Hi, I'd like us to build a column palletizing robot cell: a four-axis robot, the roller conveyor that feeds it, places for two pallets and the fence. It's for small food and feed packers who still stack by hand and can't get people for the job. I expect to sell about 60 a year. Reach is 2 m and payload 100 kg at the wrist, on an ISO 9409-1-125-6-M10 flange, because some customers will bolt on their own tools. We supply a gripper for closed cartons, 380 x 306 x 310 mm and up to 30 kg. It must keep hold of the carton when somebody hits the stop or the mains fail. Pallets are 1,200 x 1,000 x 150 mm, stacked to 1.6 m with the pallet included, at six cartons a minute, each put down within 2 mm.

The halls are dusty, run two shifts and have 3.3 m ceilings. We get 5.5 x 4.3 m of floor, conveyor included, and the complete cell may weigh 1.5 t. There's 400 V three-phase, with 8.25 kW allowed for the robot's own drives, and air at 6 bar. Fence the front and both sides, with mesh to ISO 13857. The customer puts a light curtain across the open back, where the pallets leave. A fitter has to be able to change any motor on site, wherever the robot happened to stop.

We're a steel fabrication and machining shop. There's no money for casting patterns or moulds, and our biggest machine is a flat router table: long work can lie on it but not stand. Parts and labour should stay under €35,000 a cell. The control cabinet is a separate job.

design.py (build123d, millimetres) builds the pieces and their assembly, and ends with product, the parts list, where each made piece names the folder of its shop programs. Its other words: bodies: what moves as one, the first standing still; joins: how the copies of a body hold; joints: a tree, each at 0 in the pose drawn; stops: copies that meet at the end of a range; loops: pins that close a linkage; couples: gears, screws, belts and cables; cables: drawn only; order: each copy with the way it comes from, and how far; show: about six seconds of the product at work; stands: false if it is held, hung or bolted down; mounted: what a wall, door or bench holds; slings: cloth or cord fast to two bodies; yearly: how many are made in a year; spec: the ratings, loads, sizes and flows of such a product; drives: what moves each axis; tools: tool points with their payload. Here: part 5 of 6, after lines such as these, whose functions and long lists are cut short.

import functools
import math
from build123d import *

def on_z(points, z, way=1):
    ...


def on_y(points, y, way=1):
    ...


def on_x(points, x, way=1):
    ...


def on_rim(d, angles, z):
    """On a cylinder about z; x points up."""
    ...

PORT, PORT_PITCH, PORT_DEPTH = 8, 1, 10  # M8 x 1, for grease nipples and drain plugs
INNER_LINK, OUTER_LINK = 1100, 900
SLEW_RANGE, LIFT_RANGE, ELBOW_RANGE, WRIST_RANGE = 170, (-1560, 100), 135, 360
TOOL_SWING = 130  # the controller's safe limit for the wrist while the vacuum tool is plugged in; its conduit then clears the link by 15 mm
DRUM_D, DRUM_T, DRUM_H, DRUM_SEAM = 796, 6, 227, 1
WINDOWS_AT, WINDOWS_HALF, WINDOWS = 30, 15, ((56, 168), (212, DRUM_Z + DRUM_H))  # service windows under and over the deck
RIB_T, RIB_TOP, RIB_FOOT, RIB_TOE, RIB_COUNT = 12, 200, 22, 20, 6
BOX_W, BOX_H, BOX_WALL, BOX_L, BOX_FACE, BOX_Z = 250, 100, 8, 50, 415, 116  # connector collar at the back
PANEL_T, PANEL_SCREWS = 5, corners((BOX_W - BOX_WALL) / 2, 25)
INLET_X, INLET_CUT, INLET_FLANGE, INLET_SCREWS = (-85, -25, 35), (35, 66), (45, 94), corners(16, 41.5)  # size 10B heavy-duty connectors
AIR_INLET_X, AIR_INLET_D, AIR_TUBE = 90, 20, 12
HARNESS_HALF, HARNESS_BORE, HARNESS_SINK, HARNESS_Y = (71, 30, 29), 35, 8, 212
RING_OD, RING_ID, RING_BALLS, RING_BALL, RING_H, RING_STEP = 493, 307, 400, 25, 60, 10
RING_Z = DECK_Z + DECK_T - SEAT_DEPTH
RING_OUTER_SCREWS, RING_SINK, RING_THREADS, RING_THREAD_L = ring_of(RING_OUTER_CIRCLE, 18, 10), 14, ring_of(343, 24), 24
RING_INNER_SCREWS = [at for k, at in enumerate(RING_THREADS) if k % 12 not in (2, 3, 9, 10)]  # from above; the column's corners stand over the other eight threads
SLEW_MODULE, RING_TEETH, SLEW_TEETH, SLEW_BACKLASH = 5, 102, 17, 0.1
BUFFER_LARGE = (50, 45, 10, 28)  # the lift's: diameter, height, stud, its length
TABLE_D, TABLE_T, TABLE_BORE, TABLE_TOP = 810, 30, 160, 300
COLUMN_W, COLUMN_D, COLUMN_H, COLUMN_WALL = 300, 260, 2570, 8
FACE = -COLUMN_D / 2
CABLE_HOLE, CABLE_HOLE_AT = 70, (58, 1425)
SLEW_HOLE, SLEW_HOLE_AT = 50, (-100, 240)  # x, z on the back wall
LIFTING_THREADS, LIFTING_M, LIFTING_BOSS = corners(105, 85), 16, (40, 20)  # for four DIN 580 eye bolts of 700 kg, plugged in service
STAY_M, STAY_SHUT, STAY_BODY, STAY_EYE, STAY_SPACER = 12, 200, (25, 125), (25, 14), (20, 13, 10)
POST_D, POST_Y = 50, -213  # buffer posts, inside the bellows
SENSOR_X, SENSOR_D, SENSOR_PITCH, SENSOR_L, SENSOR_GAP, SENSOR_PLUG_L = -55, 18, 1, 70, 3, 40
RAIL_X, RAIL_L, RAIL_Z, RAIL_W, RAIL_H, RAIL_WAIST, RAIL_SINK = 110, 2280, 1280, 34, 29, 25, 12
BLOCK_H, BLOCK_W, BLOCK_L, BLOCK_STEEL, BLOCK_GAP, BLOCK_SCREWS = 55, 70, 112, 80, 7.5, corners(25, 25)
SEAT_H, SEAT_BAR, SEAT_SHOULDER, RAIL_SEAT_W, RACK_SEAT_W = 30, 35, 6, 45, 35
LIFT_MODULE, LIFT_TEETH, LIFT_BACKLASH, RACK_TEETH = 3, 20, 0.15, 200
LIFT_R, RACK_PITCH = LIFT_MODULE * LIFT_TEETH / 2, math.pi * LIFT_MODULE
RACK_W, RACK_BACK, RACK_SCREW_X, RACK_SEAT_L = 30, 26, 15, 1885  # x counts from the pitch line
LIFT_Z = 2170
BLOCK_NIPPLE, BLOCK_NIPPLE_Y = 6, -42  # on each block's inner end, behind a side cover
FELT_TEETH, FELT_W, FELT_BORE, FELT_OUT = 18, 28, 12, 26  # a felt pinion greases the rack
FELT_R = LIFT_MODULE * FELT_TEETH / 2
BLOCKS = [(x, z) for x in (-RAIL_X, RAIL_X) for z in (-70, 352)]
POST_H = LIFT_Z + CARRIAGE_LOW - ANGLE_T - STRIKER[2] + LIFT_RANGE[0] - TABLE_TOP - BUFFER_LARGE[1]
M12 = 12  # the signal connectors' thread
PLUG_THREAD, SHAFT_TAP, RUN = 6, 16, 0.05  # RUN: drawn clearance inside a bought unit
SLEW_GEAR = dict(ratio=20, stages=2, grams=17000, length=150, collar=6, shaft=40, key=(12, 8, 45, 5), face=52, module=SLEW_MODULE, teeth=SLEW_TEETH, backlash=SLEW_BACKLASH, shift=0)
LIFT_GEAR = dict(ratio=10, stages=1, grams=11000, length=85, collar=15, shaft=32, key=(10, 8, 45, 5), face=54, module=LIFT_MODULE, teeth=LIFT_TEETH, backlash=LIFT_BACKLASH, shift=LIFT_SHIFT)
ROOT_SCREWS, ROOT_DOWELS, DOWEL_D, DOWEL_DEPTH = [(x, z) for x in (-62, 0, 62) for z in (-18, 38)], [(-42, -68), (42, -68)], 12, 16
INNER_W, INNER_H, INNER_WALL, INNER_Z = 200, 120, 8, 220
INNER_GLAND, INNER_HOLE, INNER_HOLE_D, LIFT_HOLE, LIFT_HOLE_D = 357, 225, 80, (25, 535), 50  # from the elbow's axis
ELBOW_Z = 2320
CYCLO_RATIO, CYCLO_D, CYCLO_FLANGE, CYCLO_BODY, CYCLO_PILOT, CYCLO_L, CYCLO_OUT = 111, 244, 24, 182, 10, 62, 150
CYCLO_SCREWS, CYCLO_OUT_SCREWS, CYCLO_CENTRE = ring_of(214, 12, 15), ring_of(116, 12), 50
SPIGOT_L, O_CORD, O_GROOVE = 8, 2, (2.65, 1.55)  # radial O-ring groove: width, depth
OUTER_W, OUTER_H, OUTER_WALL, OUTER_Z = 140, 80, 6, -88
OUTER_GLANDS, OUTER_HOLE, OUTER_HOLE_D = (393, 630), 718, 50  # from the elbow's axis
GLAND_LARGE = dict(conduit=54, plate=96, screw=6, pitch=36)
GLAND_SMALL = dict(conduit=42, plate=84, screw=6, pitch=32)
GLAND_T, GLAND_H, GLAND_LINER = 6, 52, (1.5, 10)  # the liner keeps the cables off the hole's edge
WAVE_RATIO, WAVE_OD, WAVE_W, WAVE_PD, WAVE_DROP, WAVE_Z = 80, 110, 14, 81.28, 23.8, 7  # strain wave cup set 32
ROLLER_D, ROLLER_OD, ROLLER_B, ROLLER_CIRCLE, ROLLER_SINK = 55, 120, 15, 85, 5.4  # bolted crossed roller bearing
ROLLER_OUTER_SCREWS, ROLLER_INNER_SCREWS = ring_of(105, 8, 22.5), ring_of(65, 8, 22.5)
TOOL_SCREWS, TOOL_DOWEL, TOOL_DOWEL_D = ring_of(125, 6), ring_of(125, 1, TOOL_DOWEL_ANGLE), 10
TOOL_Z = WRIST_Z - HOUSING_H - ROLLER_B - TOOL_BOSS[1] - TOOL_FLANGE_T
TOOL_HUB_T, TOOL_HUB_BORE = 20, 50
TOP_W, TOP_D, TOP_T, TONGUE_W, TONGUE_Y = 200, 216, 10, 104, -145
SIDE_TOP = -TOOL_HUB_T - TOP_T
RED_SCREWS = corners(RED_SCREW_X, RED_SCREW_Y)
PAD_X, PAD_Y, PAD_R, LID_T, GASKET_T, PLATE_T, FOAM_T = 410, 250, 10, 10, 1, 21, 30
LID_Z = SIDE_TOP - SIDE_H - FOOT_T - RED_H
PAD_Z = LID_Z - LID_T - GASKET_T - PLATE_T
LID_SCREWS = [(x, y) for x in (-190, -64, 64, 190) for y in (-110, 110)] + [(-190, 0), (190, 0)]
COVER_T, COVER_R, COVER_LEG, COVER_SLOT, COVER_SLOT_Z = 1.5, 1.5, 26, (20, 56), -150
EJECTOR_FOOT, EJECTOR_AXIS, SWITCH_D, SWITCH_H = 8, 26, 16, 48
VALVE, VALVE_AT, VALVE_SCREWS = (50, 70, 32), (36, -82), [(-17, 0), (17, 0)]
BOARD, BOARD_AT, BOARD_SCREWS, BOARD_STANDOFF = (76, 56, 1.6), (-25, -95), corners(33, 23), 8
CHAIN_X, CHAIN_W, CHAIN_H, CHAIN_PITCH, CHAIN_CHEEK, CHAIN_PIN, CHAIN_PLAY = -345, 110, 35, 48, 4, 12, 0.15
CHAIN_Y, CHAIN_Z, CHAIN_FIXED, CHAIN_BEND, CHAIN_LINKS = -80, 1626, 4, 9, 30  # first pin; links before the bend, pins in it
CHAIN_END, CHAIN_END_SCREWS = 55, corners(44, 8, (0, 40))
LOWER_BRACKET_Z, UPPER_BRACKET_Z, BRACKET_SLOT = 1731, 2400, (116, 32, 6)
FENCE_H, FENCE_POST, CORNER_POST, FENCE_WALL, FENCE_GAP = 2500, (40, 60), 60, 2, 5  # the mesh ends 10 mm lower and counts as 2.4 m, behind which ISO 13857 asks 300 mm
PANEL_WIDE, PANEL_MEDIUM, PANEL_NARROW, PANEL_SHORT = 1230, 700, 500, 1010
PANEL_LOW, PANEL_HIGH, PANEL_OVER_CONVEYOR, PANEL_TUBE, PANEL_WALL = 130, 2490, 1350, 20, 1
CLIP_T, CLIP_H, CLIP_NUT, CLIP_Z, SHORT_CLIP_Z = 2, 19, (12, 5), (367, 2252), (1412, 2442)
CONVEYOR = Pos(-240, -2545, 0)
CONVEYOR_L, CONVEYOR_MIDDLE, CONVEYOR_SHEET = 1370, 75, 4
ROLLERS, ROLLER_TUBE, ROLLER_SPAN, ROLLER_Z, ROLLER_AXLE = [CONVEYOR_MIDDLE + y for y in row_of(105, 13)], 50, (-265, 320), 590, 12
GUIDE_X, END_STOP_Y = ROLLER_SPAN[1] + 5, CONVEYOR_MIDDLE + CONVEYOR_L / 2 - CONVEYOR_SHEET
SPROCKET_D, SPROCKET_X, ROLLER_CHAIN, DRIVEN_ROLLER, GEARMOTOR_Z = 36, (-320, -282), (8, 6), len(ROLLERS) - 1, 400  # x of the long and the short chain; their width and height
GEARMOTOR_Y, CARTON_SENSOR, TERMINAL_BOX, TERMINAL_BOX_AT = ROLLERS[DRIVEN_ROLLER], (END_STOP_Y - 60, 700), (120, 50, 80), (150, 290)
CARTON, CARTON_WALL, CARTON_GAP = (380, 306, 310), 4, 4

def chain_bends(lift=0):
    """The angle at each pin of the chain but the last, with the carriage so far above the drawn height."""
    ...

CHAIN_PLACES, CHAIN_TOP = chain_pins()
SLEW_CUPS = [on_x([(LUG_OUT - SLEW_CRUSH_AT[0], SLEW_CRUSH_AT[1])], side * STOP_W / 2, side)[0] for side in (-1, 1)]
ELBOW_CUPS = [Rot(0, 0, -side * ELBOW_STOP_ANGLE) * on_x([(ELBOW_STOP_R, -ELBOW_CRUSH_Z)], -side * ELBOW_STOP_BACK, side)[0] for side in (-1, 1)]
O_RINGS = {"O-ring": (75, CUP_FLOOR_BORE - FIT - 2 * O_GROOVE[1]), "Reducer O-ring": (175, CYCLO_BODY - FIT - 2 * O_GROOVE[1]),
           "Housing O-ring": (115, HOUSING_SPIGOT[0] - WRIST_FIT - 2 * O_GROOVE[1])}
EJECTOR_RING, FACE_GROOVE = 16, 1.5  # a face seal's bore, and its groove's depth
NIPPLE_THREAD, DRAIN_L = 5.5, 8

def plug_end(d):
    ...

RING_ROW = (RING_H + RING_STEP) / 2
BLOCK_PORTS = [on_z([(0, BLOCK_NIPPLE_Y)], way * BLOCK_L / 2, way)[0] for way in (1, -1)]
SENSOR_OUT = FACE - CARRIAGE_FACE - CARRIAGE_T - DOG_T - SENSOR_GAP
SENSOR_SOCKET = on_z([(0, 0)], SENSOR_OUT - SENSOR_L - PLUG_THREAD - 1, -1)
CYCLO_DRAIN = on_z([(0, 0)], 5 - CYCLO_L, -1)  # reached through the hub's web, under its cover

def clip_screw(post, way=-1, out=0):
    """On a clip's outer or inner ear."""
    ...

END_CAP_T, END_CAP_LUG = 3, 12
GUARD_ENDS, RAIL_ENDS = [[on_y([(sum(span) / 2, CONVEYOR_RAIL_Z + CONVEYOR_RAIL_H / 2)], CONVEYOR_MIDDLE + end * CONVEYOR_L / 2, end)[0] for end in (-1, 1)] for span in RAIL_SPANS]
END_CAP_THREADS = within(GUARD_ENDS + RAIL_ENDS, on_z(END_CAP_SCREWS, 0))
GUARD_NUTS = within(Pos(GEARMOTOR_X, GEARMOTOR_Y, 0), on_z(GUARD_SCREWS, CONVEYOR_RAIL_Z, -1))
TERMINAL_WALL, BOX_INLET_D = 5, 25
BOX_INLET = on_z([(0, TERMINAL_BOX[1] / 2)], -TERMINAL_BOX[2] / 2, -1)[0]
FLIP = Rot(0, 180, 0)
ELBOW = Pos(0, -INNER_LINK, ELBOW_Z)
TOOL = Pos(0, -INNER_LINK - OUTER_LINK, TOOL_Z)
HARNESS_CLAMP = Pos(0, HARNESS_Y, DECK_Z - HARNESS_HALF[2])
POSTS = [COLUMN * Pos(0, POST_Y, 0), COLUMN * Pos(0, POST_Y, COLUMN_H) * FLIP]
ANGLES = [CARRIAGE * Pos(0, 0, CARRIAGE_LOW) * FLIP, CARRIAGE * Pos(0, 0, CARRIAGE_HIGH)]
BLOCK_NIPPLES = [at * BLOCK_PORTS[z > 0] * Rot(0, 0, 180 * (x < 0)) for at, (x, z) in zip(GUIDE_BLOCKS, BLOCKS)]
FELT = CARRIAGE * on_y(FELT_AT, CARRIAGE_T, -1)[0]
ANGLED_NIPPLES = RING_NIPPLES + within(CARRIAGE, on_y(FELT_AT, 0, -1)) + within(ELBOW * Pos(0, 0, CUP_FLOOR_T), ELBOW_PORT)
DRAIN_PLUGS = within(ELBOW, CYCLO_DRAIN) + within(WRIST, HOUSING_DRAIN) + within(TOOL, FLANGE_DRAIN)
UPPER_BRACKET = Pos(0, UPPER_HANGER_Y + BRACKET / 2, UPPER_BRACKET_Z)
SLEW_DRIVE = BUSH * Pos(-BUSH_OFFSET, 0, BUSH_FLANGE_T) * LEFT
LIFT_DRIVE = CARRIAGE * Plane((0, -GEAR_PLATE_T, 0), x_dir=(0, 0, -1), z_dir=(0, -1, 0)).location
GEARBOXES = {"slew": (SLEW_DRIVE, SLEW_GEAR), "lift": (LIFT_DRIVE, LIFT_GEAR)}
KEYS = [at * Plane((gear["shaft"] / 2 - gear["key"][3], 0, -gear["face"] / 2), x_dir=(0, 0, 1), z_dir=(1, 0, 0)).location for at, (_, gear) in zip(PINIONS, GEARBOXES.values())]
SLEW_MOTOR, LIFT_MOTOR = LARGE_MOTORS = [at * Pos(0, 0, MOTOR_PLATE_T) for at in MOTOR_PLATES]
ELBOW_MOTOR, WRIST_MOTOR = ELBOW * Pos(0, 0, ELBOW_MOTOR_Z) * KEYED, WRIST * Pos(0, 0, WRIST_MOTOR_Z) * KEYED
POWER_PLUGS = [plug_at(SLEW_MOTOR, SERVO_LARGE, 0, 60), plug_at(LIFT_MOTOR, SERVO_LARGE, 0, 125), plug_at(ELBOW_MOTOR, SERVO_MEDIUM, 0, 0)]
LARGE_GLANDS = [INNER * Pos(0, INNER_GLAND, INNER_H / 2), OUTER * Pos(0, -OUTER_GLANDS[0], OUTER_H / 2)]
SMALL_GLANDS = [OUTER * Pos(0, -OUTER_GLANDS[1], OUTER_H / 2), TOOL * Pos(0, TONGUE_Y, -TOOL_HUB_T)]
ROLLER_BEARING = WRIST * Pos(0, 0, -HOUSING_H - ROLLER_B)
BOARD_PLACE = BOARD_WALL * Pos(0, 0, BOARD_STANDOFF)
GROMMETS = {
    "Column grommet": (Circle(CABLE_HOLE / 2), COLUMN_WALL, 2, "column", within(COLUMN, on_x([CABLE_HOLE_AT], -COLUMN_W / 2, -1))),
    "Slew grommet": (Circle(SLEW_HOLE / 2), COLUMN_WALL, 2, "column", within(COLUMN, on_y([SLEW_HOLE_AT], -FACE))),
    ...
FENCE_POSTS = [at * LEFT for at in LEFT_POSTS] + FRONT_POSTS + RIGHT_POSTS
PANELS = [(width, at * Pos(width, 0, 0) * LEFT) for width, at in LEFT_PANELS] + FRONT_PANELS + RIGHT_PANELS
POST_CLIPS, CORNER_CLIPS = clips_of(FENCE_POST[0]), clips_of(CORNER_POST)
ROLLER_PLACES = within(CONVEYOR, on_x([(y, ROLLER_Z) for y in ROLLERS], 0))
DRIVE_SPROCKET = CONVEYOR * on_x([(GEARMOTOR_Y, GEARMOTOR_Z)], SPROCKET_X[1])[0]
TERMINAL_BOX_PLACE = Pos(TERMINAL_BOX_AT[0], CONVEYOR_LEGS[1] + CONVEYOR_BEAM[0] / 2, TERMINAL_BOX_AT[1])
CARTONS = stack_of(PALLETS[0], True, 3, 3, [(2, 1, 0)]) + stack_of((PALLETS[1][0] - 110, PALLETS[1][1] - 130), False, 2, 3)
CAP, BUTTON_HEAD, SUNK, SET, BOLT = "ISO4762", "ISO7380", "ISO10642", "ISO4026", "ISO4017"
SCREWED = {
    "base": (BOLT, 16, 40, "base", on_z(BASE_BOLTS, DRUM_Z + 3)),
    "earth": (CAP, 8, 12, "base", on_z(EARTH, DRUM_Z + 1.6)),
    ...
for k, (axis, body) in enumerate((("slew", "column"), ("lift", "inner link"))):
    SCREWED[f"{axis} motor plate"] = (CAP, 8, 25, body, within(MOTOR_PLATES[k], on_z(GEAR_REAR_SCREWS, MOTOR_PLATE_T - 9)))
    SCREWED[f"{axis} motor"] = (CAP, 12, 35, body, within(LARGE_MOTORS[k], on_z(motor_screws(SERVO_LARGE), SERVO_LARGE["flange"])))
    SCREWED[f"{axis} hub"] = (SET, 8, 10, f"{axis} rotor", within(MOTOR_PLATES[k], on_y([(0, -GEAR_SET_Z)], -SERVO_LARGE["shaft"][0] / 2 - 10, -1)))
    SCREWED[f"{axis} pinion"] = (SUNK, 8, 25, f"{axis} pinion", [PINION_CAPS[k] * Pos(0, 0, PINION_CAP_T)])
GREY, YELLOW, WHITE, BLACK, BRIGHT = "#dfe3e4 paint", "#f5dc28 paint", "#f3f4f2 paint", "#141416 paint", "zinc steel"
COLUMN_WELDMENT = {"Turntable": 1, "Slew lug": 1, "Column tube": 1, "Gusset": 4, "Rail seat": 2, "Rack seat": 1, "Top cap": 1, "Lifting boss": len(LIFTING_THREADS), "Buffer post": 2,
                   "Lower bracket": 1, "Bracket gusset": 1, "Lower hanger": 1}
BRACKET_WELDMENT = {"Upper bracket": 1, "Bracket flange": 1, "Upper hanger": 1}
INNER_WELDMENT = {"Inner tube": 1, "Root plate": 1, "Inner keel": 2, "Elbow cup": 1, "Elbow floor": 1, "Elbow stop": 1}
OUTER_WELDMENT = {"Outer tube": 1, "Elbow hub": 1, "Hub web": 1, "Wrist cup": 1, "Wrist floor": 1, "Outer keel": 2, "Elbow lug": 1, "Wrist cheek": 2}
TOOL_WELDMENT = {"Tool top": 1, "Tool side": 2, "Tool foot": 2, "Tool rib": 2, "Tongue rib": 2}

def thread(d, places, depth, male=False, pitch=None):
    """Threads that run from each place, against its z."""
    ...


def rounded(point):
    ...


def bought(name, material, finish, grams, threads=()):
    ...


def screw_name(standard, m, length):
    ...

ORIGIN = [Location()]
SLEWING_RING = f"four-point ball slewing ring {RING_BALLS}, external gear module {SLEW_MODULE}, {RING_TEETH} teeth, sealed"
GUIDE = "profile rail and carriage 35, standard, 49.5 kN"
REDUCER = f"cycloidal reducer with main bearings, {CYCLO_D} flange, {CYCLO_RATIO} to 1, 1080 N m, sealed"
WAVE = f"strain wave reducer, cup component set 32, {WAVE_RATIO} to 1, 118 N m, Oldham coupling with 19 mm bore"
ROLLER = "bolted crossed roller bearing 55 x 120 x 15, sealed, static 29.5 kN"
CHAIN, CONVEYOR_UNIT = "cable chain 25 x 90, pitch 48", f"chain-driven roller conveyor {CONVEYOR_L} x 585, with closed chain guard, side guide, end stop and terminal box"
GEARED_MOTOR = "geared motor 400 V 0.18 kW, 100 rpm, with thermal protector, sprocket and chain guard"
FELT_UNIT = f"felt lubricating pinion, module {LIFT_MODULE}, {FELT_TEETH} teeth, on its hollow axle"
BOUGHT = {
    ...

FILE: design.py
    "Drain plug": bought("taper plug DIN 906 M8x1", "steel", BRIGHT, 2, thread(PORT, ORIGIN, DRAIN_L, True, PORT_PITCH)),
    "Felt axle": bought(FELT_UNIT, "steel", "steel", 80, thread(PORT, on_z([(0, 0)], 0, -1), PORT_DEPTH, True, PORT_PITCH)), "Felt pinion": bought(FELT_UNIT, "felt", "white", 30),
    "Slewing ring outer": bought(SLEWING_RING, "steel", "blackened steel", 32000),
    "Slewing ring inner": bought(SLEWING_RING, "steel", "blackened steel", 24000, thread(12, on_z(RING_THREADS, RING_STEP + RING_H), RING_THREAD_L)),
    "Parking stay": bought(f"tubular turnbuckle DIN 1478 M{STAY_M}, with two eye bolts, {STAY_SHUT} to 290 long, 9 kN", "steel", BRIGHT, 430),
    "Stay spacer": bought("spacer sleeve {} x {} x {}".format(*STAY_SPACER), "steel", BRIGHT, 14),
    "Rail": bought(GUIDE, "steel", "steel", round(6.3 * RAIL_L)),
    "Guide block": bought(GUIDE, "steel", "steel", 1450, thread(8, on_y(BLOCK_SCREWS, -BLOCK_H, -1), 12) + thread(BLOCK_NIPPLE, BLOCK_PORTS, 8)),
    "Rack": bought(f"hardened and ground gear rack, module {LIFT_MODULE}, 29 x 30 x {RACK_SEAT_L}", "steel", "steel", 11000),
    "Reducer case": bought(REDUCER, "steel", "blackened steel", 8000, thread(12, on_z(CYCLO_SCREWS, 0), CYCLO_FLANGE)),
    "Reducer carrier": bought(REDUCER, "steel", "steel", 8500, thread(12, on_z(CYCLO_OUT_SCREWS, -CYCLO_L, -1), 23) + thread(PORT, CYCLO_DRAIN, PORT_DEPTH, pitch=PORT_PITCH)),
    "Reducer input gear": bought(REDUCER, "steel", "steel", 350),
    "Circular spline": bought(WAVE, "steel", "steel", 445), "Flexspline": bought(WAVE, "steel", "steel", 178), "Wave generator": bought(WAVE, "steel", "steel", 267),
    "Roller bearing outer": bought(ROLLER, "steel", "steel", 631),
    "Roller bearing inner": bought(ROLLER, "steel", "steel", 369, thread(5, on_z(ROLLER_INNER_SCREWS, ROLLER_B), ROLLER_B)),
    "Large buffer": bought("polyurethane buffer {} x {}, stud M{}, 90 Shore A, 300 J".format(*BUFFER_LARGE), "TPU", "black rubber", 150, thread(BUFFER_LARGE[2], ORIGIN, BUFFER_LARGE[3], True)),
    "Limit sensor": bought("inductive proximity sensor M18 with M12 socket, 24 V PNP, normally closed", "brass", "chrome", 80,
                           thread(SENSOR_D, ORIGIN, SENSOR_L - SENSOR_OUT, True, SENSOR_PITCH) + thread(M12, SENSOR_SOCKET, PLUG_THREAD + 1, True, 1)),
    "Lower bellows": bought("pleated way cover 300 x 118, 160 to 1950 long, lower", "fabric", "#121212 plastic", 1300),
    "Upper bellows": bought("pleated way cover 300 x 118, 160 to 1950 long, upper", "fabric", "#121212 plastic", 1300),
    "Chain link": bought(CHAIN, "PA6-GF30", "black plastic", 58),
    **{name: bought(CHAIN, "steel", BLACK, 170, thread(6, on_z([(x, way * y) for x, y in CHAIN_END_SCREWS], CHAIN_H / 2), 6))
       for name, way in (("Fixed chain end", -1), ("Moving chain end", 1))},
    **{f"{size} gland {part}": bought(f"flanged swivel fitting for {gland['conduit']} mm conduit", material, finish, grams) for size, gland in (("Large", GLAND_LARGE), ("Small", GLAND_SMALL))
       for part, material, finish, grams in (("flange", "aluminium", "aluminium", 190), ("sleeve", "PA6", "black plastic", 40))},
    **{f"{use} inlet": bought(f"heavy-duty connector, size 10B bulkhead housing, keyed insert of {poles}", "aluminium", "grey paint", 210)
       for use, poles in (("Power", "6 poles 690 V 40 A, 12 poles 10 A, and earth"), ("Arm", "8 poles 400 V 16 A, 24 poles 10 A, and earth"), ("Signal", "42 poles and earth, 250 V 10 A"))},
    **{name: bought("rubber grommet for a hole of {:.0f} x {:.0f} in a wall of {:g}".format(*tuple(hole.bounding_box().size)[:2], grip), "rubber EPDM", "black rubber", 6)
       for name, (hole, grip, *_) in GROMMETS.items()},
    "Air inlet": bought("push-in bulkhead union, 12 mm tube, 10 bar", "brass", "chrome", 70, thread(AIR_INLET_D, ORIGIN, 24, True, 1.5)),
    "Air inlet nut": bought("lock nut M20 x 1.5", "brass", "chrome", 10, thread(AIR_INLET_D, on_z([(0, 0)], 6), 6, pitch=1.5)),
    "Harness clamp": bought(f"clamp for hoses and cables, DIN 3015-1 size 5, smooth bore {HARNESS_BORE}", "PP", "black plastic", 25),
    "Ejector": bought("multistage vacuum ejector with silencer, 6 bar, -75 kPa, 700 l/min", "aluminium", "aluminium", 380),
    "Air valve": bought("3/2 solenoid valve, normally open, 24 V 4.8 W, 8 bar, 12 mm push-in ports", "aluminium", "aluminium", 330),
    "Vacuum switch": bought("vacuum switch M10 x 1 with sealing ring, 24 V PNP", "brass", "#d8303a plastic", 45, thread(10, ORIGIN, 8, True, 1)),
    "Standoff": bought("hexagon standoff M3 x 8, male and female", "brass", "brass", 2, thread(3, ORIGIN, 6, True) + thread(3, on_z([(0, 0)], BOARD_STANDOFF), 6)),
    **{name: {"bought": f"ORING {bore}x{O_CORD}"} for name, (bore, _) in O_RINGS.items()}, "Ejector O-ring": {"bought": f"ORING {EJECTOR_RING}x{O_CORD}"},
    "Root dowel": {"bought": f"ISO2338 {DOWEL_D}x30"}, "Tool dowel": {"bought": f"ISO2338 {TOOL_DOWEL_D}x30"},
    **{f"Washer M{m}": {"bought": f"ISO7089 M{m}"} for m in (5, 8, 10, 16)}, "Shim ring": bought("shim ring DIN 988 8 x 14 x 1", "steel", "steel", 1),
    **{screw_name(*row[:3]): {"bought": "{} M{}x{}".format(*row), **({"finish": "blackened steel"} if row[0] == CAP else {})} for row in SCREWED.values()},
    **{f"{name} panel": bought(f"machine guard mesh panel {width} x {PANEL_HIGH - low}", "steel", YELLOW, round(width * (PANEL_HIGH - low) * 0.0064, -2)) for name, width, low in
       (("Wide", PANEL_WIDE, PANEL_LOW), ("Medium", PANEL_MEDIUM, PANEL_LOW), ("Narrow", PANEL_NARROW, PANEL_LOW), ("Short", PANEL_SHORT, PANEL_OVER_CONVEYOR))},
    **{f"{name} clip": bought(f"fence panel clip with weld nut, for a {post} x {FENCE_POST[1]} post", "steel", BRIGHT, 80, thread(6, clip_screw(post, 1, CLIP_NUT[1]), CLIP_NUT[1] + CLIP_T))
       for name, post in (("Panel", FENCE_POST[0]), ("Corner", CORNER_POST))},
    **{f"Conveyor {part}": bought(CONVEYOR_UNIT, "steel", finish, grams) for part, finish, grams in
       (("frame", "#484a52 paint", 26000), ("foot", "chrome", 700), ("roller", "chrome", 1600), ("chain", "blackened steel", 1100), ("guard cap", WHITE, 190), ("rail cap", WHITE, 90))},
    "Conveyor chain guide": bought(CONVEYOR_UNIT, "HDPE", "black plastic", 1100),
    "Conveyor guide": bought(CONVEYOR_UNIT, "steel", "stainless steel", 9000, thread(SENSOR_D, on_x([CARTON_SENSOR], GUIDE_X + CONVEYOR_SHEET), CONVEYOR_SHEET, pitch=SENSOR_PITCH)),
    "Conveyor terminal box": bought(CONVEYOR_UNIT, "aluminium", "grey paint", 400, thread(BOX_INLET_D, [BOX_INLET], TERMINAL_WALL, pitch=1.5)),

    "Conveyor inlet": bought("circular connector M25, keyed, 3 poles 400 V 10 A, 3 poles for signals, and earth", "zinc", "chrome", 70, thread(BOX_INLET_D, ORIGIN, 10, True, 1.5)),
    "Conveyor sensor": bought("diffuse light sensor M18, 24 V PNP", "brass", "chrome", 60, thread(SENSOR_D, on_z([(0, 0)], CONVEYOR_SHEET), CONVEYOR_SHEET, True, SENSOR_PITCH)),
    "Conveyor rails": bought(CONVEYOR_UNIT, "steel", "#e4e6e6 paint", 15500, thread(8, GUARD_NUTS, 10) + thread(5, END_CAP_THREADS, END_CAP_LUG)),
    "Conveyor gearmotor": bought(GEARED_MOTOR, "steel", "#484a52 paint", 9000), "Conveyor sprocket": bought(GEARED_MOTOR, "steel", "steel", 200),
    "Conveyor drive chain": bought("roller chain 06B with connecting link", "steel", "blackened steel", 200),
    "Pallet": {**bought("plastic pallet 1200 x 1000, nine feet", "HDPE", "#1d3f96 plastic", 9000), "prop": True},
    "Carton": {**bought("carton 380 x 306 x 310", "card", "#dcb47e paint", 500), "prop": True},
}


# ---------------------------------------------------------------- the product: bodies and joins
def each(name, count=1, first=1):
    return [f"{name}-{k}" for k in range(first, first + count)]


def one(*names, k=1):
    return [f"{name}-{k}" for name in names]


def all_of(weldment):
    return [copy for name, count in weldment.items() for copy in each(name, count)]


def screwed(joint):
    """The copies of one screwed joint."""
    size, before = SCREWED[joint][:3], list(SCREWED.values())[:list(SCREWED).index(joint)]
    return each(screw_name(*size), len(SCREWED[joint][4]), 1 + sum(len(row[4]) for row in before if row[:3] == size))


def servo_case(prefix, k=1):
    return one(*[f"{prefix} {part}" for part in ("motor", "stator", "brake", "encoder")], k=k) + each(f"{prefix} bearing", 2, 2 * k - 1)


def gland(size, k):
    return one(f"{size} gland flange", f"{size} gland sleeve", k=k)


LINKS = [f"chain link {k + 1}" for k in range(CHAIN_LINKS)]
ROLLER_BODIES = [f"roller {k + 1}" for k in range(len(ROLLERS))]
GASKET_RINGS = each("Washer M5", len(LID_SCREWS)) + each("Shim ring", len(RED_SCREWS))
PIECES_OF = {
    "base": [],
    "column": all_of(COLUMN_WELDMENT) + servo_case("Main") + ["Bellows frame-3"] + one("Eccentric bush", "Parking stay") + each("Washer M10", 4, 5)
    + [copy for name in ("Rail", "Limit sensor", "Sensor plug", "Large buffer", "Slew crush cup", "Angled nipple", "Stay spacer") for copy in each(name, 2)]
    + one("Slewing ring inner", "Rack", "Access cover", "Bellows foot", "Lower bellows", "Upper bellows", "Fixed chain end", "Slew gearbox", "Motor plate", "Power plug", "Encoder plug"),
    "inner link": all_of(INNER_WELDMENT | BRACKET_WELDMENT) + servo_case("Main", 2) + servo_case("Elbow") + gland("Large", 1) + each("Guide block", 4) + each("Washer M10", 4)
    + [copy for name in ("Side cover", "Bellows angle", "Bellows frame", "Root dowel", "Striker", "Elbow crush cup") for copy in each(name, 2)]
    + each("Block nipple", 4) + each("Angled nipple", 2, 3) + each("Power plug", 2, 2) + each("Encoder plug", 2, 2)
    + one("Carriage plate", "Gearbox plate", "Switch dog", "Felt axle", "Moving chain end", "Lift gearbox", "Reducer case", "Elbow adapter", "O-ring", "Reducer O-ring") + ["Motor plate-2"],
    "outer link": all_of(OUTER_WELDMENT) + servo_case("Wrist") + gland("Large", 2) + gland("Small", 1) + each("Drain plug", 2) + ["O-ring-2"]
    + one("Wrist plug", "Wrist encoder plug", "Straight nipple", "Reducer carrier", "Hub cover", "Wrist adapter", "Wrist housing", "Housing O-ring", "Circular spline", "Roller bearing outer"),
    "tool": all_of(TOOL_WELDMENT) + gland("Small", 2) + each("Tool cover", 2) + each("Spacer block", 2) + each("Standoff", 4) + GASKET_RINGS + one("Ejector O-ring", "Tool socket", "Tool plug") + ["Drain plug-3"]
    + one("Flexspline", "Roller bearing inner", "Tool flange", "Tool dowel", "Tool hub", "Suction lid", "Suction gasket", "Suction plate", "Foam pad", "Ejector", "Vacuum switch", "Air valve", "Tool board"),
    "slew pinion": one("Slew gearbox output", "Slew key", "Slew pinion", "Pinion cap"),
    "slew rotor": one("Main rotor", "Slew gearbox input"),
    "lift pinion": one("Lift gearbox output", "Lift key", "Lift pinion") + ["Pinion cap-2"],
    "lift rotor": ["Main rotor-2", "Lift gearbox input-1"],
    "elbow rotor": one("Elbow rotor", "Reducer input gear"),
    "wrist rotor": one("Wrist rotor", "Wave generator"),
    "felt pinion": one("Felt pinion"),
    **{link: [f"Chain link-{k + 1}"] for k, link in enumerate(LINKS)},
    "infeed": one("Conveyor sprocket"),
    **{roller: one("Conveyor roller", k=k + 1) for k, roller in enumerate(ROLLER_BODIES)},
}
BODIES = {body: pieces + [copy for joint, row in SCREWED.items() if row[3] == body for copy in screwed(joint)] + one(*[name for name, row in GROMMETS.items() if row[3] == body])
          for body, pieces in PIECES_OF.items()}


def joined(how, host, *others):
    return [[copy, host, how] for other in others for copy in ([other] if isinstance(other, str) else other)]


def touching(place, named, reach):
    return [name for name, at in named if (at.position - place.position).length < reach]


PANEL_NAMES = {PANEL_WIDE: "Wide panel", PANEL_MEDIUM: "Medium panel", PANEL_NARROW: "Narrow panel", PANEL_SHORT: "Short panel"}
PANEL_COPIES = [f"{PANEL_NAMES[width]}-{[w for w, _ in PANELS[:k + 1]].count(width)}" for k, (width, _) in enumerate(PANELS)]
POST_COPIES = each("Fence post", len(FENCE_POSTS)) + each("Corner post", 2)
CLIP_COPIES, CLIPS = each("Panel clip", len(POST_CLIPS)) + each("Corner clip", len(CORNER_CLIPS)), POST_CLIPS + CORNER_CLIPS
CARTON_COPIES = list(zip(each("Carton", len(CARTONS)), [at for _, at in CARTONS]))
JOINS = (
    joined("weld", "Drum-1", "Base flange-1", "Deck-1", "Connector collar-1", "Slew stop-1", each("Deck rib", RIB_COUNT)) + joined("weld", "Deck-1", "Slew stop-1", each("Deck rib", RIB_COUNT))
    + joined("weld", "Turntable-1", "Column tube-1", "Slew lug-1", "Buffer post-1", each("Gusset", 4)) + joined("weld", "Top cap-1", "Buffer post-2", each("Lifting boss", len(LIFTING_THREADS)))
    + joined("weld", "Column tube-1", "Top cap-1", "Rack seat-1", "Lower bracket-1", "Bracket gusset-1", each("Rail seat", 2), each("Gusset", 4))
    + joined("weld", "Lower bracket-1", "Bracket gusset-1", "Lower hanger-1") + joined("weld", "Upper bracket-1", "Bracket flange-1", "Upper hanger-1")
    + joined("weld", "Inner tube-1", "Root plate-1", "Elbow cup-1", "Elbow stop-1", each("Inner keel", 2)) + joined("weld", "Root plate-1", each("Inner keel", 2))
    + joined("weld", "Elbow cup-1", "Elbow floor-1") + joined("weld", "Elbow hub-1", "Hub web-1", each("Outer keel", 2)) + joined("weld", "Wrist cup-1", "Wrist floor-1")
    + joined("weld", "Outer tube-1", "Elbow hub-1", "Wrist cup-1", "Elbow lug-1", each("Outer keel", 2), each("Wrist cheek", 2))
    + joined("weld", "Tool top-1", each("Tool side", 2), each("Tongue rib", 2)) + joined("weld", "Tool side-2", "Tool foot-1", "Tool rib-1") + joined("weld", "Tool side-1", "Tool foot-2", "Tool rib-2")
    + [[f"Tool rib-{k}", f"Tool foot-{k}", "weld"] for k in (1, 2)] + [[post, f"Fence foot-{k + 1}", "weld"] for k, post in enumerate(POST_COPIES)]
    # The dowels are m6 in H7, a tight fit rather than a press; both ends of their holes are closed, so that they cannot walk out
    + joined("press", "Root plate-1", each("Root dowel", 2)) + joined("press", "Tool flange-1", "Tool dowel-1") + joined("glue", "Suction plate-1", "Foam pad-1")
    + joined("glue", "Lower bellows-1", "Bellows foot-1", "Bellows frame-1") + joined("glue", "Upper bellows-1", each("Bellows frame", 2, 2))
    + [[f"{axis} pinion-1", f"{axis} gearbox output-1", "press"] for axis in ("Slew", "Lift")]
    + [[clip, POST_COPIES[post], "clamp"] for clip, (post, *_) in zip(CLIP_COPIES, CLIPS)]
    + [[copy, (touching(at * Pos(0, 0, -CARTON[2]), CARTON_COPIES, 1) or [f"Pallet-{1 + (at.position.X > 0)}"])[0], "rests"] for copy, at in CARTON_COPIES]
)


# ---------------------------------------------------------------- the product: motion
def hinge(name, on, moves, at, **more):
    return {"name": name, "type": "hinge", "on": on, "moves": moves, "at": rounded(at.position), "axis": rounded(at.z_axis.direction), **more}


# The slew's whole range needs the elbow folded, to clear the fence, and the lift's the arm turned away from conveyor and pallets.
# The lift's range ends on its buffers; the controller stops 5 mm short of the sensors.
# The wrist's range is that of the bare flange. With this tool the cabinet's safety controller holds it to TOOL_SWING each way, which sets a carton at any angle;
# the fence is a zone in the same controller.
JOINTS = [
    hinge("slew", "base", "column", Pos(0, 0, RING_Z + RING_ROW), range=[-SLEW_RANGE, SLEW_RANGE], after={"elbow": 60}),
    {"name": "lift", "type": "slide", "on": "column", "moves": "inner link", "at": [0, FACE - SEAT_H, LIFT_Z], "axis": [0, 0, 1], "range": list(LIFT_RANGE), "after": {"slew": -160}},
    hinge("elbow", "inner link", "outer link", ELBOW * Pos(0, 0, -CYCLO_L / 2), range=[-ELBOW_RANGE, ELBOW_RANGE]),
    hinge("wrist", "outer link", "tool", ROLLER_BEARING * Pos(0, 0, ROLLER_B / 2), range=[-WRIST_RANGE, WRIST_RANGE]),
    hinge("slew pinion", "column", "slew pinion", SLEW_DRIVE), hinge("slew rotor", "column", "slew rotor", SLEW_MOTOR),
    hinge("lift pinion", "inner link", "lift pinion", LIFT_DRIVE), hinge("lift rotor", "inner link", "lift rotor", LIFT_MOTOR),
    hinge("elbow rotor", "inner link", "elbow rotor", ELBOW_MOTOR), hinge("wrist rotor", "outer link", "wrist rotor", WRIST_MOTOR),
    hinge("felt pinion", "inner link", "felt pinion", FELT * Pos(0, 0, -FELT_OUT - FELT_W / 2)),
    hinge("infeed", "base", "infeed", DRIVE_SPROCKET), *[hinge(roller, "base", roller, at) for roller, at in zip(ROLLER_BODIES, ROLLER_PLACES)],
    *[hinge(link, before, link, at * Rot(0, -90, 0), range=[-30 - bend, 36 - bend], limp=True) for before, link, at, bend in zip(["column"] + LINKS, LINKS, CHAIN_PLACES, chain_bends())],
]
COUPLES = [
    {"follows": "slew pinion", "drive": "slew", "ratio": RING_TEETH / SLEW_TEETH, "between": one("Slew pinion", "Slewing ring outer")},
    {"follows": "slew rotor", "drive": "slew pinion", "ratio": SLEW_GEAR["ratio"], "between": one("Slew gearbox input", "Slew gearbox output"), "unit": True},
    {"follows": "lift pinion", "drive": "lift", "ratio": -math.degrees(1 / LIFT_R), "between": one("Lift pinion", "Rack")},
    {"follows": "lift rotor", "drive": "lift pinion", "ratio": LIFT_GEAR["ratio"], "between": one("Lift gearbox input", "Lift gearbox output"), "unit": True},
    {"follows": "elbow rotor", "drive": "elbow", "ratio": CYCLO_RATIO, "between": one("Reducer input gear", "Reducer carrier"), "unit": True},
    {"follows": "wrist rotor", "drive": "wrist", "ratio": -WAVE_RATIO, "between": one("Wave generator", "Flexspline"), "unit": True},
    {"follows": "felt pinion", "drive": "lift", "ratio": -math.degrees(1 / FELT_R), "between": one("Felt pinion", "Rack")},
    {"follows": ROLLER_BODIES[DRIVEN_ROLLER], "drive": "infeed", "between": [f"Conveyor roller-{DRIVEN_ROLLER + 1}", "Conveyor sprocket-1"], "belt": "Conveyor drive chain-1"},
    *[{"follows": roller, "drive": ROLLER_BODIES[DRIVEN_ROLLER], "between": [f"Conveyor roller-{k + 1}", f"Conveyor roller-{DRIVEN_ROLLER + 1}"], "belt": "Conveyor chain-1"}
      for k, roller in enumerate(ROLLER_BODIES) if k != DRIVEN_ROLLER],
]
AXES = ("slew", "lift", "elbow", "wrist")


def show_of(*poses):
    steps, last, drawn = [], (0, 0, 0, 0), chain_bends()
    for seconds, *pose in poses:
        count = max(1, math.ceil(abs(pose[1] - last[1]) / (2 * CHAIN_PITCH)))
        for k in range(1, count + 1):
            now = [a + (b - a) * k / count for a, b in zip(last, pose)]
            bends = {link: round(bend - was, 2) for link, bend, was in list(zip(LINKS, chain_bends(now[1]), drawn))[1:-1]}
            steps.append({"move": {**dict(zip(AXES, rounded(now))), **bends}, "seconds": round(seconds / count, 3), "steady": count > 1})
        last = pose
    return steps


def over(point, z):
    """The four axes with the pad's face at a height over a point, and square to the cell; past the tool's swing the pad goes half a turn back."""
    elbow = math.acos((point.X ** 2 + point.Y ** 2 - INNER_LINK ** 2 - OUTER_LINK ** 2) / (2 * INNER_LINK * OUTER_LINK))
    slew = math.atan2(point.X, -point.Y) - math.atan2(OUTER_LINK * math.sin(elbow), INNER_LINK + OUTER_LINK * math.cos(elbow))
    wrist = -math.degrees(slew + elbow)
    return math.degrees(slew), z - TOOL_Z - PAD_Z + FOAM_T, math.degrees(elbow), wrist - math.copysign(180, wrist) * (abs(wrist) > TOOL_SWING)


PICK = (CONVEYOR * Pos(GUIDE_X - CARTON[0] / 2, END_STOP_Y - CARTON[1] / 2, ROLLER_Z + ROLLER_TUBE / 2 + CARTON[2])).position
PLACE, PASS_Z = (CARTONS[-2][1] * Pos(0, 0, 2 * CARTON[2])).position, 1760
SHOW = [{"move": {"infeed": 240}, "seconds": 0.4, "steady": True}] + show_of(
    (1.4, *over(PICK, PICK.Z)), (0.3, *over(PICK, PICK.Z)), (1.4, *over(PICK, PASS_Z)), (1, *over(PLACE, PASS_Z)), (0.7, *over(PLACE, PLACE.Z)), (0.7, *over(PLACE, PASS_Z)), (1, 0, 0, 0, 0))

# ---------------------------------------------------------------- the product: order of assembly
ABOVE, BELOW, FRONT, BEHIND, FROM_LEFT, FROM_RIGHT = (0, 0, 1), (0, 0, -1), (0, -1, 0), (0, 1, 0), (-1, 0, 0), (1, 0, 0)


def put(what, way=None, travel=100):
    """One step; a name without a number is that piece's only copy, and a place stands for its z."""
    what = [what if what[0] == "@" or what[-1].isdigit() else f"{what}-1"] if isinstance(what, str) else what
    return [{"put": what, **({"from": rounded(way.z_axis.direction if isinstance(way, Location) else way), "travel": travel} if way else {})}]


def apart(names, ways, travel=100):
    """One step for each direction."""
    ways = [tuple(rounded(way.z_axis.direction if isinstance(way, Location) else way)) for way in ways]
    return [step for way in dict.fromkeys(ways) for step in put([name for name, its in zip(names, ways) if its == way], way, travel)]


def fasten(*joints):
    return [step for joint in joints for step in apart(screwed(joint), SCREWED[joint][4], SCREWED[joint][2] + 5)]


def group(name, *steps):
    return [{"group": name, "steps": [step for some in steps for step in some]}]


def keyed_drive(prefix, k):
    """A gearbox with its pinion."""
    out, axis = GEARBOXES[prefix.lower()][0] * FLIP, prefix.lower()
    return group(f"{axis} drive", put(one(f"{prefix} gearbox", f"{prefix} gearbox input", f"{prefix} gearbox output")), put(f"{prefix} key", KEYS[k - 1], 15), put(f"{prefix} pinion", out, 60),
                 put(f"Pinion cap-{k}", out, 20), fasten(f"{axis} pinion"))


def main_motor(axis, k):
    at = LARGE_MOTORS[k - 1]
    return (put(f"Motor plate-{k}", at, 30) + fasten(f"{axis} motor plate") + put(servo_case("Main", k) + [f"Main rotor-{k}"], at, 80) + fasten(f"{axis} motor", f"{axis} hub")
            + put(one("Power plug", "Encoder plug", k=k), POWER_PLUGS[k - 1], 20))


def ring_screws():
    """Each comes in sideways to the column's foot, and drops into its hole."""
    return [{"put": [screw], "path": [[0, 0, 50 + POST_H * (abs(x) < POST_D / 2 and y < 0)], rounded((x, y, 0))]} for screw, (x, y) in zip(screwed("inner ring"), RING_INNER_SCREWS)]


def lined(*names):
    return [step for name in names for step in put(f"{name} grommet", GROMMETS[f"{name} grommet"][4][0], 20)]


def fitted_gland(size, k):
    return put(gland(size, k), ABOVE, 30)


ORDER = [
    *put("Floor plate"),
    *group("base", put("Base flange"), put(each("Deck rib", RIB_COUNT), ABOVE), put("Deck", ABOVE), put("Drum", ABOVE, 260), put("Connector collar", BEHIND), put("Slew stop", ABOVE),
           put("Zero block", FRONT), fasten("zero block"), put("Harness clamp-1", BELOW, 160), put("Harness clamp-2", BELOW, 160), fasten("harness clamp"),
           put(one("Slewing ring outer", "Slewing ring inner"), ABOVE), fasten("outer ring")),
    *put("@base", ABOVE), *fasten("levellers"), *put(each("Washer M16", 4) + one("Washer M8"), ABOVE, 20), *fasten("base", "earth"),
    *group("column", put("Turntable"), put("Slew lug", BELOW), put("Column tube", ABOVE), apart(each("Gusset", 4), [FROM_RIGHT] * 2 + [FROM_LEFT] * 2), put(each("Rail seat", 2) + one("Rack seat"), FRONT),
           group("cap", put("Top cap"), put(each("Lifting boss", len(LIFTING_THREADS)), BELOW, 30)), put("@cap", ABOVE),
           put(each("Buffer post", 2), FRONT, 200), put("Lower bracket", FROM_LEFT), put("Bracket gusset", FROM_LEFT), put("Lower hanger", BEHIND),
           apart(each("Slew crush cup", 2), SLEW_CUPS, 20), fasten("slew cups")),
    # The column hangs from eye bolts in its cap until the ring's screws are in.
    *put("@column", ABOVE), *ring_screws(), *fasten("grease plug", "key plugs", "lifting plugs"), *put(each("Angled nipple", 2), ABOVE, 15),
    *group("connectors", put("Connector panel"), put(one("Power inlet", "Arm inlet", "Signal inlet", "Air inlet"), BEHIND, 40), fasten("inlets"), put("Air inlet nut", FRONT, 30)),
    *put("@connectors", BEHIND, 60), *fasten("connector panel"),
    *lined("Column", "Slew"), *put("Eccentric bush", ABOVE, 40), *put(each("Washer M10", 4, 5), ABOVE, 20), *fasten("bush"),
    *keyed_drive("Slew", 1), *put("@slew drive", ABOVE, 120), *fasten("slew gearbox"), *main_motor("slew", 1),
    *put("Drum hatch", on_rim(DRUM_D, [WINDOWS_AT], 0)[0], 20), *fasten("hatch"),
    *put(each("Rail", 2), FRONT), *fasten("rails"), *put("Rack", FRONT), *fasten("rack"),
    *[{"put": [block], "path": [[0, 0, TABLE_TOP + RAIL_Z + (RAIL_L + BLOCK_L) / 2 + 10 - LIFT_Z - z], [0, -100, 0]]} for block, (_, z) in zip(each("Guide block", 4), BLOCKS)],
    *apart(each("Block nipple", 4), BLOCK_NIPPLES, 15),
    *[step for k in (1, 2) for step in group(f"sensor {k}", put(f"Limit sensor-{k}"), put(f"Sensor plug-{k}", BEHIND, 15)) + put(f"@sensor {k}", FRONT, 70)],
    *apart(each("Large buffer", 2), POSTS, 30), *put("Access cover", FROM_LEFT), *fasten("access cover"),
    *group("inner link", put("Inner tube"), put("Root plate", BEHIND), put(each("Inner keel", 2), BELOW), put("Elbow cup", FRONT), put("Elbow floor", BELOW), put("Elbow stop", BELOW),
           lined("Lift", "Inner", "Cup", "Bracket"), apart(each("Elbow crush cup", 2), ELBOW_CUPS, 20), fasten("elbow cups"),
           put(each("Root dowel", 2), BEHIND, 30), put("Carriage plate", BEHIND), fasten("root"), put("Switch dog", BEHIND), fasten("dog"),
           put(one("Felt axle", "Felt pinion"), BEHIND, 20), put("Angled nipple-3", FRONT, 15),
           apart(each("Bellows angle", 2), ANGLES, 20), fasten("angles"), apart(each("Striker", 2), ANGLES, 30), fasten("strikers")),
    # The arm hangs on the parking stay from here until the lift motor is in; the stay is then stowed.
    *put("@inner link", FRONT), *fasten("guide blocks"),
    *group("lower bellows", put("Bellows foot"), put("Lower bellows", ABOVE), put("Bellows frame-1", ABOVE)),
    *group("upper bellows", put("Bellows frame-3"), put("Upper bellows", BELOW), put("Bellows frame-2", BELOW)),
    *put("@lower bellows", FRONT, 200), *put("@upper bellows", FRONT, 200), *fasten("frames", "bellows foot", "bellows head"),
    *put("Gearbox plate", FRONT), *put(each("Washer M10", 4), FRONT, 20), *fasten("gearbox plate"),
    *keyed_drive("Lift", 2), *put("@lift drive", FRONT, 130), *fasten("lift gearbox"), *main_motor("lift", 2),
    *put(each("Stay spacer", 2), FROM_RIGHT, 20), *put("Parking stay", FROM_RIGHT, 30), *fasten("parking stay"),
    *apart(each("Side cover", 2), (FROM_LEFT, FROM_RIGHT), 30), *fasten("side covers"),
    *group("upper bracket", put("Upper bracket"), put("Bracket flange", FROM_RIGHT), put("Upper hanger", FRONT), lined("Slot")),
    *put("@upper bracket", FROM_LEFT), *fasten("upper bracket"),
    *put("Fixed chain end", BELOW), *fasten("fixed chain end"), *put("Moving chain end", BELOW), *fasten("moving chain end"),
    *[{"put": [link], "in_place": "threaded"} for link in each("Chain link", CHAIN_LINKS)],
    *group("reducer", put(one("Reducer case", "Reducer carrier")), put("Reducer O-ring", ABOVE, 15), put("Drain plug-1", BELOW, 15)), *put("@reducer", BELOW, 40), *fasten("reducer"),
    *group("elbow adapter", put("Elbow adapter"), put("O-ring-1", BELOW, 15), put("Angled nipple-4", ANGLED_NIPPLES[3], 15)), *put("@elbow adapter", ABOVE, 130), *fasten("elbow adapter"),
    *group("elbow motor", put(servo_case("Elbow") + one("Elbow rotor")), put("Reducer input gear", BELOW, 60), fasten("input gear")),
    *put("@elbow motor", ABOVE, 160), *fasten("elbow motor"), *put(one("Power plug", "Encoder plug", k=3), BEHIND, 20), *fitted_gland("Large", 1), *fasten("inner gland"),
    *group("outer link", put("Outer tube"), put("Elbow hub", BEHIND), put("Hub web", ABOVE), put("Wrist cup", FRONT), put("Wrist floor", BELOW), put(each("Outer keel", 2), BELOW),
           put("Elbow lug", ABOVE), apart(each("Wrist cheek", 2), (FROM_LEFT, FROM_RIGHT)), lined("Outer")),
    *put("@outer link", BELOW), *fasten("web"), *put("Hub cover", BELOW), *fasten("hub cover"),
    *put("Circular spline", BELOW, 40), *fasten("circular spline"), *put("Flexspline", BELOW, 50),
    *group("wrist housing", put("Wrist housing"), put("Housing O-ring", ABOVE, 15)), *put("@wrist housing", BELOW, 40), *fasten("wrist housing"),
    *put("Drain plug-2", DRAIN_PLUGS[1], 15),
    *put(one("Roller bearing outer", "Roller bearing inner"), BELOW, 30), *fasten("wrist bearing"), *put("Tool flange", BELOW, 60), *fasten("tool flange", "flexspline"), *put("Drain plug-3", DRAIN_PLUGS[2], 15),
    *group("wrist drive", put(servo_case("Wrist") + one("Wrist rotor")), put("Wrist adapter", BELOW, 50), fasten("wrist motor"), put("O-ring-2", BELOW, 50),
           fasten("cross way"), put("Straight nipple", ABOVE, 15), put("Wave generator", BELOW, 40), fasten("wave generator")),
    *put("@wrist drive", ABOVE, 120), *fasten("wrist adapter"), *put(one("Wrist plug", "Wrist encoder plug"), BEHIND, 20),
    *fitted_gland("Large", 2), *fitted_gland("Small", 1), *fasten("outer glands"),
    *group("tool frame", put("Tool top"), put(each("Tool side", 2) + each("Tongue rib", 2), BELOW), put(each("Tool foot", 2), BELOW), apart(each("Tool rib", 2), (FROM_RIGHT, FROM_LEFT)),
           put(each("Standoff", 4), FROM_RIGHT, 15), put("Tool board", FROM_RIGHT, 20), fasten("board"), put("Air valve", FROM_LEFT, 20), fasten("valve"), fitted_gland("Small", 2), fasten("tool gland"),
           put("Tool socket", ABOVE, 30)),
    *put("Tool dowel", BELOW, 30), *put("Tool hub", BELOW, 40), *put("@tool frame", BELOW, 40), *fasten("tool"), *put("Tool plug", ABOVE, 10),
    *group("suction pad", put("Suction plate"), put("Suction gasket", ABOVE, 20), put(GASKET_RINGS, ABOVE, 10), put("Suction lid", ABOVE, 20), fasten("lid"), put("Foam pad", BELOW, 20),
           group("ejector", put("Ejector"), put("Ejector O-ring", BELOW, 10)), put("@ejector", ABOVE, 30), put(one("Vacuum switch") + each("Spacer block", 2), ABOVE, 30), fasten("ejector")),
    *put("@suction pad", BELOW), *fasten("red blocks"), *apart(each("Tool cover", 2), (FRONT, BEHIND), 40), *fasten("tool covers"), *lined("Cover"),
    *put(each("Fence foot", len(POST_COPIES)), ABOVE), *put(POST_COPIES, ABOVE), *put(CLIP_COPIES, ABOVE, FENCE_H), *put(PANEL_COPIES, ABOVE, FENCE_H), *fasten("clips"),
    *put(one(*[f"Conveyor {part}" for part in ("frame", "rails", "guide", "chain", "chain guide", "terminal box")])
         + each("Conveyor foot", 4) + each("Conveyor roller", len(ROLLERS)), FRONT, CONVEYOR_L),
    *put(one("Conveyor gearmotor", "Conveyor sprocket"), BELOW, 40), *fasten("gearmotor"), {"put": one("Conveyor drive chain"), "in_place": "threaded"},
    *apart(each("Conveyor guard cap", 2) + each("Conveyor rail cap", 2), GUARD_ENDS + RAIL_ENDS, 20), *fasten("conveyor caps"),
    *put("Conveyor sensor", FROM_RIGHT, 15), *put("Conveyor inlet", BELOW, 15),
    *put(each("Pallet", 2), ABOVE),
    *[step for layer in range(3) for step in put([copy for (copy, _), (its, _) in zip(CARTON_COPIES, CARTONS) if its == layer], ABOVE)],
]


# ---------------------------------------------------------------- the product: cables
def way(body, *stations, frame=Location()):
    """Stations of (point, heading) on a body."""
    return [(body, (frame * Pos(*point)).position, Vector(*heading).transform(Plane(frame).reverse_transform, is_direction=True).normalized()) for point, heading in stations]


def bundled(stations, offset):
    """One cable of a bundle: it keeps its place in the section from station to station."""
    across, last, laid = stations[0][2].cross(Vector(1, 2, 3)).normalized(), stations[0][2], []
    for body, point, heading in stations:
        if last.cross(heading).length > 1e-6:
            across = across.rotate(Axis((0, 0, 0), last.cross(heading)), last.get_angle(heading))
        laid.append((body, point + across * offset[0] + heading.cross(across) * offset[1], last := heading))
    return laid


def into_plug(body, plug, d):
    end = Vector(plug_end(d))
    return way(body, (tuple(end + (1.5 * d, 0, 0)), (-1, 0, 0)), (tuple(end), (-1, 0, 0)), frame=plug)


def cable(d, finish, *stretches):
    return {"d": d, "finish": finish, "through": [[body, rounded(point), rounded(heading)] for stretch in stretches for body, point, heading in stretch]}


# Each lead: its diameter, its place in the round bundle, and its place across the chain.
LEADS = {"lift power": (14, (-11, 0), -37), "air": (AIR_TUBE, (11.5, 0), -22), "elbow power": (11, (0, 12), -8), "wrist power": (9, (0, -13), 4), "lift encoder": (7, (-10, 11.5), 14),
         "elbow encoder": (7, (10.5, 11), 22), "wrist encoder": (7, (0.5, -1.5), 30), "tool signal": (7, (9.5, -11), 38),
         "slew power": (14, (-28, 10), None), "slew encoder": (7, (-26, -9), None), "lower sensor": (5, (24, 6), None), "upper sensor": (5, (24, -6), None)}
# Their places in the harness clamp, which squeezes a bundle of 36 to 38 mm and flattens the jackets a little.
CLAMPED = {"lift power": (10, -2.9), "air": (-11.4, -1.2), "elbow power": (2.4, -11.7), "wrist power": (0, 0), "lift encoder": (-9.8, -9.9), "elbow encoder": (-11.6, 7.7),
           "wrist encoder": (-6.8, 12.2), "tool signal": (-5.4, 5.6), "slew power": (5.2, 9.1), "slew encoder": (-4.1, -6.5), "lower sensor": (-4.9, -13.9), "upper sensor": (-1.7, 14.8)}
EXIT_Y, EXIT_Z = CABLE_HOLE_AT[0], TABLE_TOP + CABLE_HOLE_AT[1]
LINK_Y, LINK_Z, OUTER_MID = UPPER_BRACKET.position.Y, LIFT_Z + INNER_Z, ELBOW_Z + OUTER_Z
GLAND_Y = [gland_at.position.Y for gland_at in LARGE_GLANDS + SMALL_GLANDS]
TONGUE_Z = TOOL_Z - TOOL_HUB_T
ELBOW_ARCH = (way("inner link", ((0, GLAND_Y[0], LINK_Z + INNER_H / 2 + GLAND_H), ABOVE), ((0, -828, 2715), (0, -2, 2)), ((0, -1085, 2810), FRONT))
              + way("outer link", ((0, -1385, 2640), (0, -2, -2.6)), ((0, GLAND_Y[1], OUTER_MID + OUTER_H / 2 + GLAND_H), BELOW)))
WRIST_ARCH = (way("outer link", ((0, GLAND_Y[2], OUTER_MID + OUTER_H / 2 + GLAND_H), ABOVE), ((0, -1875, 2536), FRONT), ((0, -2042, 2470), (0, -1, -0.85)))
              + way("tool", ((0, GLAND_Y[3] - 5, 2244), BELOW), ((0, GLAND_Y[3], TONGUE_Z + GLAND_H), BELOW)))


def seated(arch):
    """A conduit's arch with its ends down in the fittings."""
    (first, start, up), (last, end, down), deep = arch[0], arch[-1], GLAND_H - 2 * GLAND_T - 6
    return [(first, start - up * deep, up), *arch, (last, end + down * deep, down)]

def from_base(lead):
    """From its connector through the harness clamp and up the axis; above the turntable it hangs free for 1.1 m or more, to twist."""
    x = AIR_INLET_X if lead == "air" else INLET_X[0 if lead in ("slew power", "lift power") else 1 if "power" in lead else 2]
    d, offset, _ = LEADS[lead]
    z = BOX_Z if lead == "air" else BOX_Z + (offset[1] if "power" in lead else 2 * offset[1])
    start = (x + (0 if lead == "air" else offset[0] / 4), BOX_FACE + PANEL_T - (24 if lead == "air" else 12), z)
    clamp = way("base", *[((0, side * HARNESS_HALF[1] / 2, 0), FRONT) for side in (1, -1)], frame=HARNESS_CLAMP)
    return way("base", (start, FRONT)) + bundled(clamp + way("base", ((0, 10, 340), ABOVE)), CLAMPED[lead])


def to_inner_link(lead):
    """Up the column, out under the bracket, through the chain and along the upper bracket."""
    _, offset, x = LEADS[lead]
    column = way("column", ((-10, EXIT_Y, EXIT_Z - 130), ABOVE), ((-COLUMN_W / 2 + 15, EXIT_Y, EXIT_Z), FROM_LEFT), ((-COLUMN_W / 2 - 15, EXIT_Y, EXIT_Z), FROM_LEFT))
    mouth = way("column", ((CHAIN_X + 71, CHAIN_Y + x / 8 + 15, CHAIN_Z + 63 - x / 5), (-1, -0.9, -0.15)), ((CHAIN_X + x, CHAIN_Y, CHAIN_Z), BELOW))
    chain = [station for link, at in list(zip(LINKS, CHAIN_PLACES))[1:-1:2] for station in way(link, ((x, CHAIN_PITCH / 2, 0), (0, 1, 0)), frame=at)]
    top = way("inner link", ((x, CHAIN_END - 20, 0), (0, 1, 0)), frame=CHAIN_TOP)
    bracket = way("inner link", ((CHAIN_X + 110, LINK_Y, UPPER_BRACKET_Z), FROM_RIGHT), ((10 - INNER_W / 2, LINK_Y, UPPER_BRACKET_Z), FROM_RIGHT), ((0, LINK_Y - 95, LINK_Z), FRONT))
    return from_base(lead) + bundled(column, offset) + mouth + chain + top + bundled(bracket, offset)


def to_outer_link(lead):
    """Through the large conduit."""
    stations = (way("inner link", ((0, GLAND_Y[0] + 75, LINK_Z - 25), FRONT), ((0, GLAND_Y[0], LINK_Z + INNER_H / 2 - 10), ABOVE)) + ELBOW_ARCH
                + way("outer link", ((0, GLAND_Y[1], OUTER_MID + OUTER_H / 2 - 3), BELOW), ((0, GLAND_Y[1] - 55, OUTER_MID - 14), FRONT)))
    return to_inner_link(lead) + bundled(stations, LEADS[lead][1])


def to_tool(lead, x):
    """Through the small conduit."""
    stations = (way("outer link", ((0, GLAND_Y[2] + 50, OUTER_MID - 14), FRONT), ((0, GLAND_Y[2], OUTER_MID + OUTER_H / 2 - 4), ABOVE)) + WRIST_ARCH + way("tool", ((0, GLAND_Y[3], TONGUE_Z - TOP_T), BELOW)))
    return to_outer_link(lead) + [(body, point + (x, 0, 0), heading) for body, point, heading in stations]


def looped(lead, x, z):
    """A lead that ends low in the column first rises, to get the same length to twist in, and is tied to the bundle there."""
    top = EXIT_Z - 170
    return from_base(lead) + way("column", ((x, 30, top - 60), ABOVE), ((x, -25, top), FRONT), ((x, -80, top - 60), BELOW), ((x - 90, -45, z + 170), BELOW))


def to_slew_motor(lead, plug, d, x, above):
    """Out through the column's back wall."""
    z = TABLE_TOP + SLEW_HOLE_AT[1] + above
    return looped(lead, x, z) + way("column", ((SLEW_HOLE_AT[0], -FACE - COLUMN_WALL / 2, z), (-0.5, 1, 0.35))) + into_plug("column", plug, d)[1:]


def to_lift_motor(lead, plug, d, aside, *down):
    """Out under the link, and down the motor's right side."""
    x, y, bottom = LIFT_HOLE[0], aside + LIFT_HOLE[1] - INNER_LINK, LINK_Z - INNER_H / 2
    return to_inner_link(lead) + way("inner link", ((x, y, bottom + INNER_WALL / 2), (0.15, -0.25, -1)), ((112, y, LIFT_Z + 20), (0.3, 0, -1)), *down) + into_plug("inner link", plug, d)[1:]


def to_wrist_motor(lead, plug, d, x, rise):
    y, top = -INNER_LINK - OUTER_HOLE, OUTER_MID + OUTER_H / 2
    return to_outer_link(lead) + way("outer link", ((x, y + 90, OUTER_MID - 16), FRONT), ((x, y, top), (0.3, -1, 1)), ((64, y - 75, top + rise), (0.3, -1, 0.3))) + into_plug("outer link", plug, d)[1:]


def to_sensor(lead, x, z):
    back, z = FACE + SENSOR_L - SENSOR_OUT + SENSOR_PLUG_L + 1, TABLE_TOP + z
    near = looped(lead, 45, z) if z < EXIT_Z else from_base(lead) + way("column", ((x, back + 60, z - 80), ABOVE))
    return near + way("column", ((x, back, z), FRONT))


def on_tool(*stations):
    return way("tool", *stations, frame=TOOL)


def on_conveyor(*stations):
    return way("base", *stations, frame=CONVEYOR)


JUNCTION = TERMINAL_BOX_PLACE.position + (0, TERMINAL_BOX[1] / 2, 0)


def into_box(side):
    """Through a gland of the conveyor's terminal box, and down to its inlet."""
    x, y, z = JUNCTION
    return [((x + side * out, y, z), (-side, 0, 0)) for out in (TERMINAL_BOX[0] / 2 + 20, TERMINAL_BOX[0] / 2 - 20)] + [((x + side * 6, y, z - TERMINAL_BOX[2] / 2 + 10), BELOW)]


def at_terminal(x, y):
    """Into the side of a terminal block on the tool's board."""
    return way("tool", ((x, math.copysign(BOARD[1] / 2 + 14, y), BOARD[2] + 6), (0, -y, 0)), ((x, y, BOARD[2] + 4), (0, -y, 0)), frame=BOARD_PLACE)


SLOT_Z = SIDE_TOP + COVER_SLOT_Z
VALVE_Z, EJECTOR_TOP = SIDE_TOP + VALVE_AT[1], LID_Z + EJECTOR_AXIS + 34
TOOL_LOOP = on_tool(((-92, -135, -92), (-1, 0, -0.45)), ((-168, -132, -170), BELOW), ((-120, -132, -270), (1, 0, -1.2)), ((-64, -140, -305), FROM_RIGHT), ((-12, -160, -235), ABOVE))
LEAD, POWER = "black rubber", "#1c1c1e plastic"
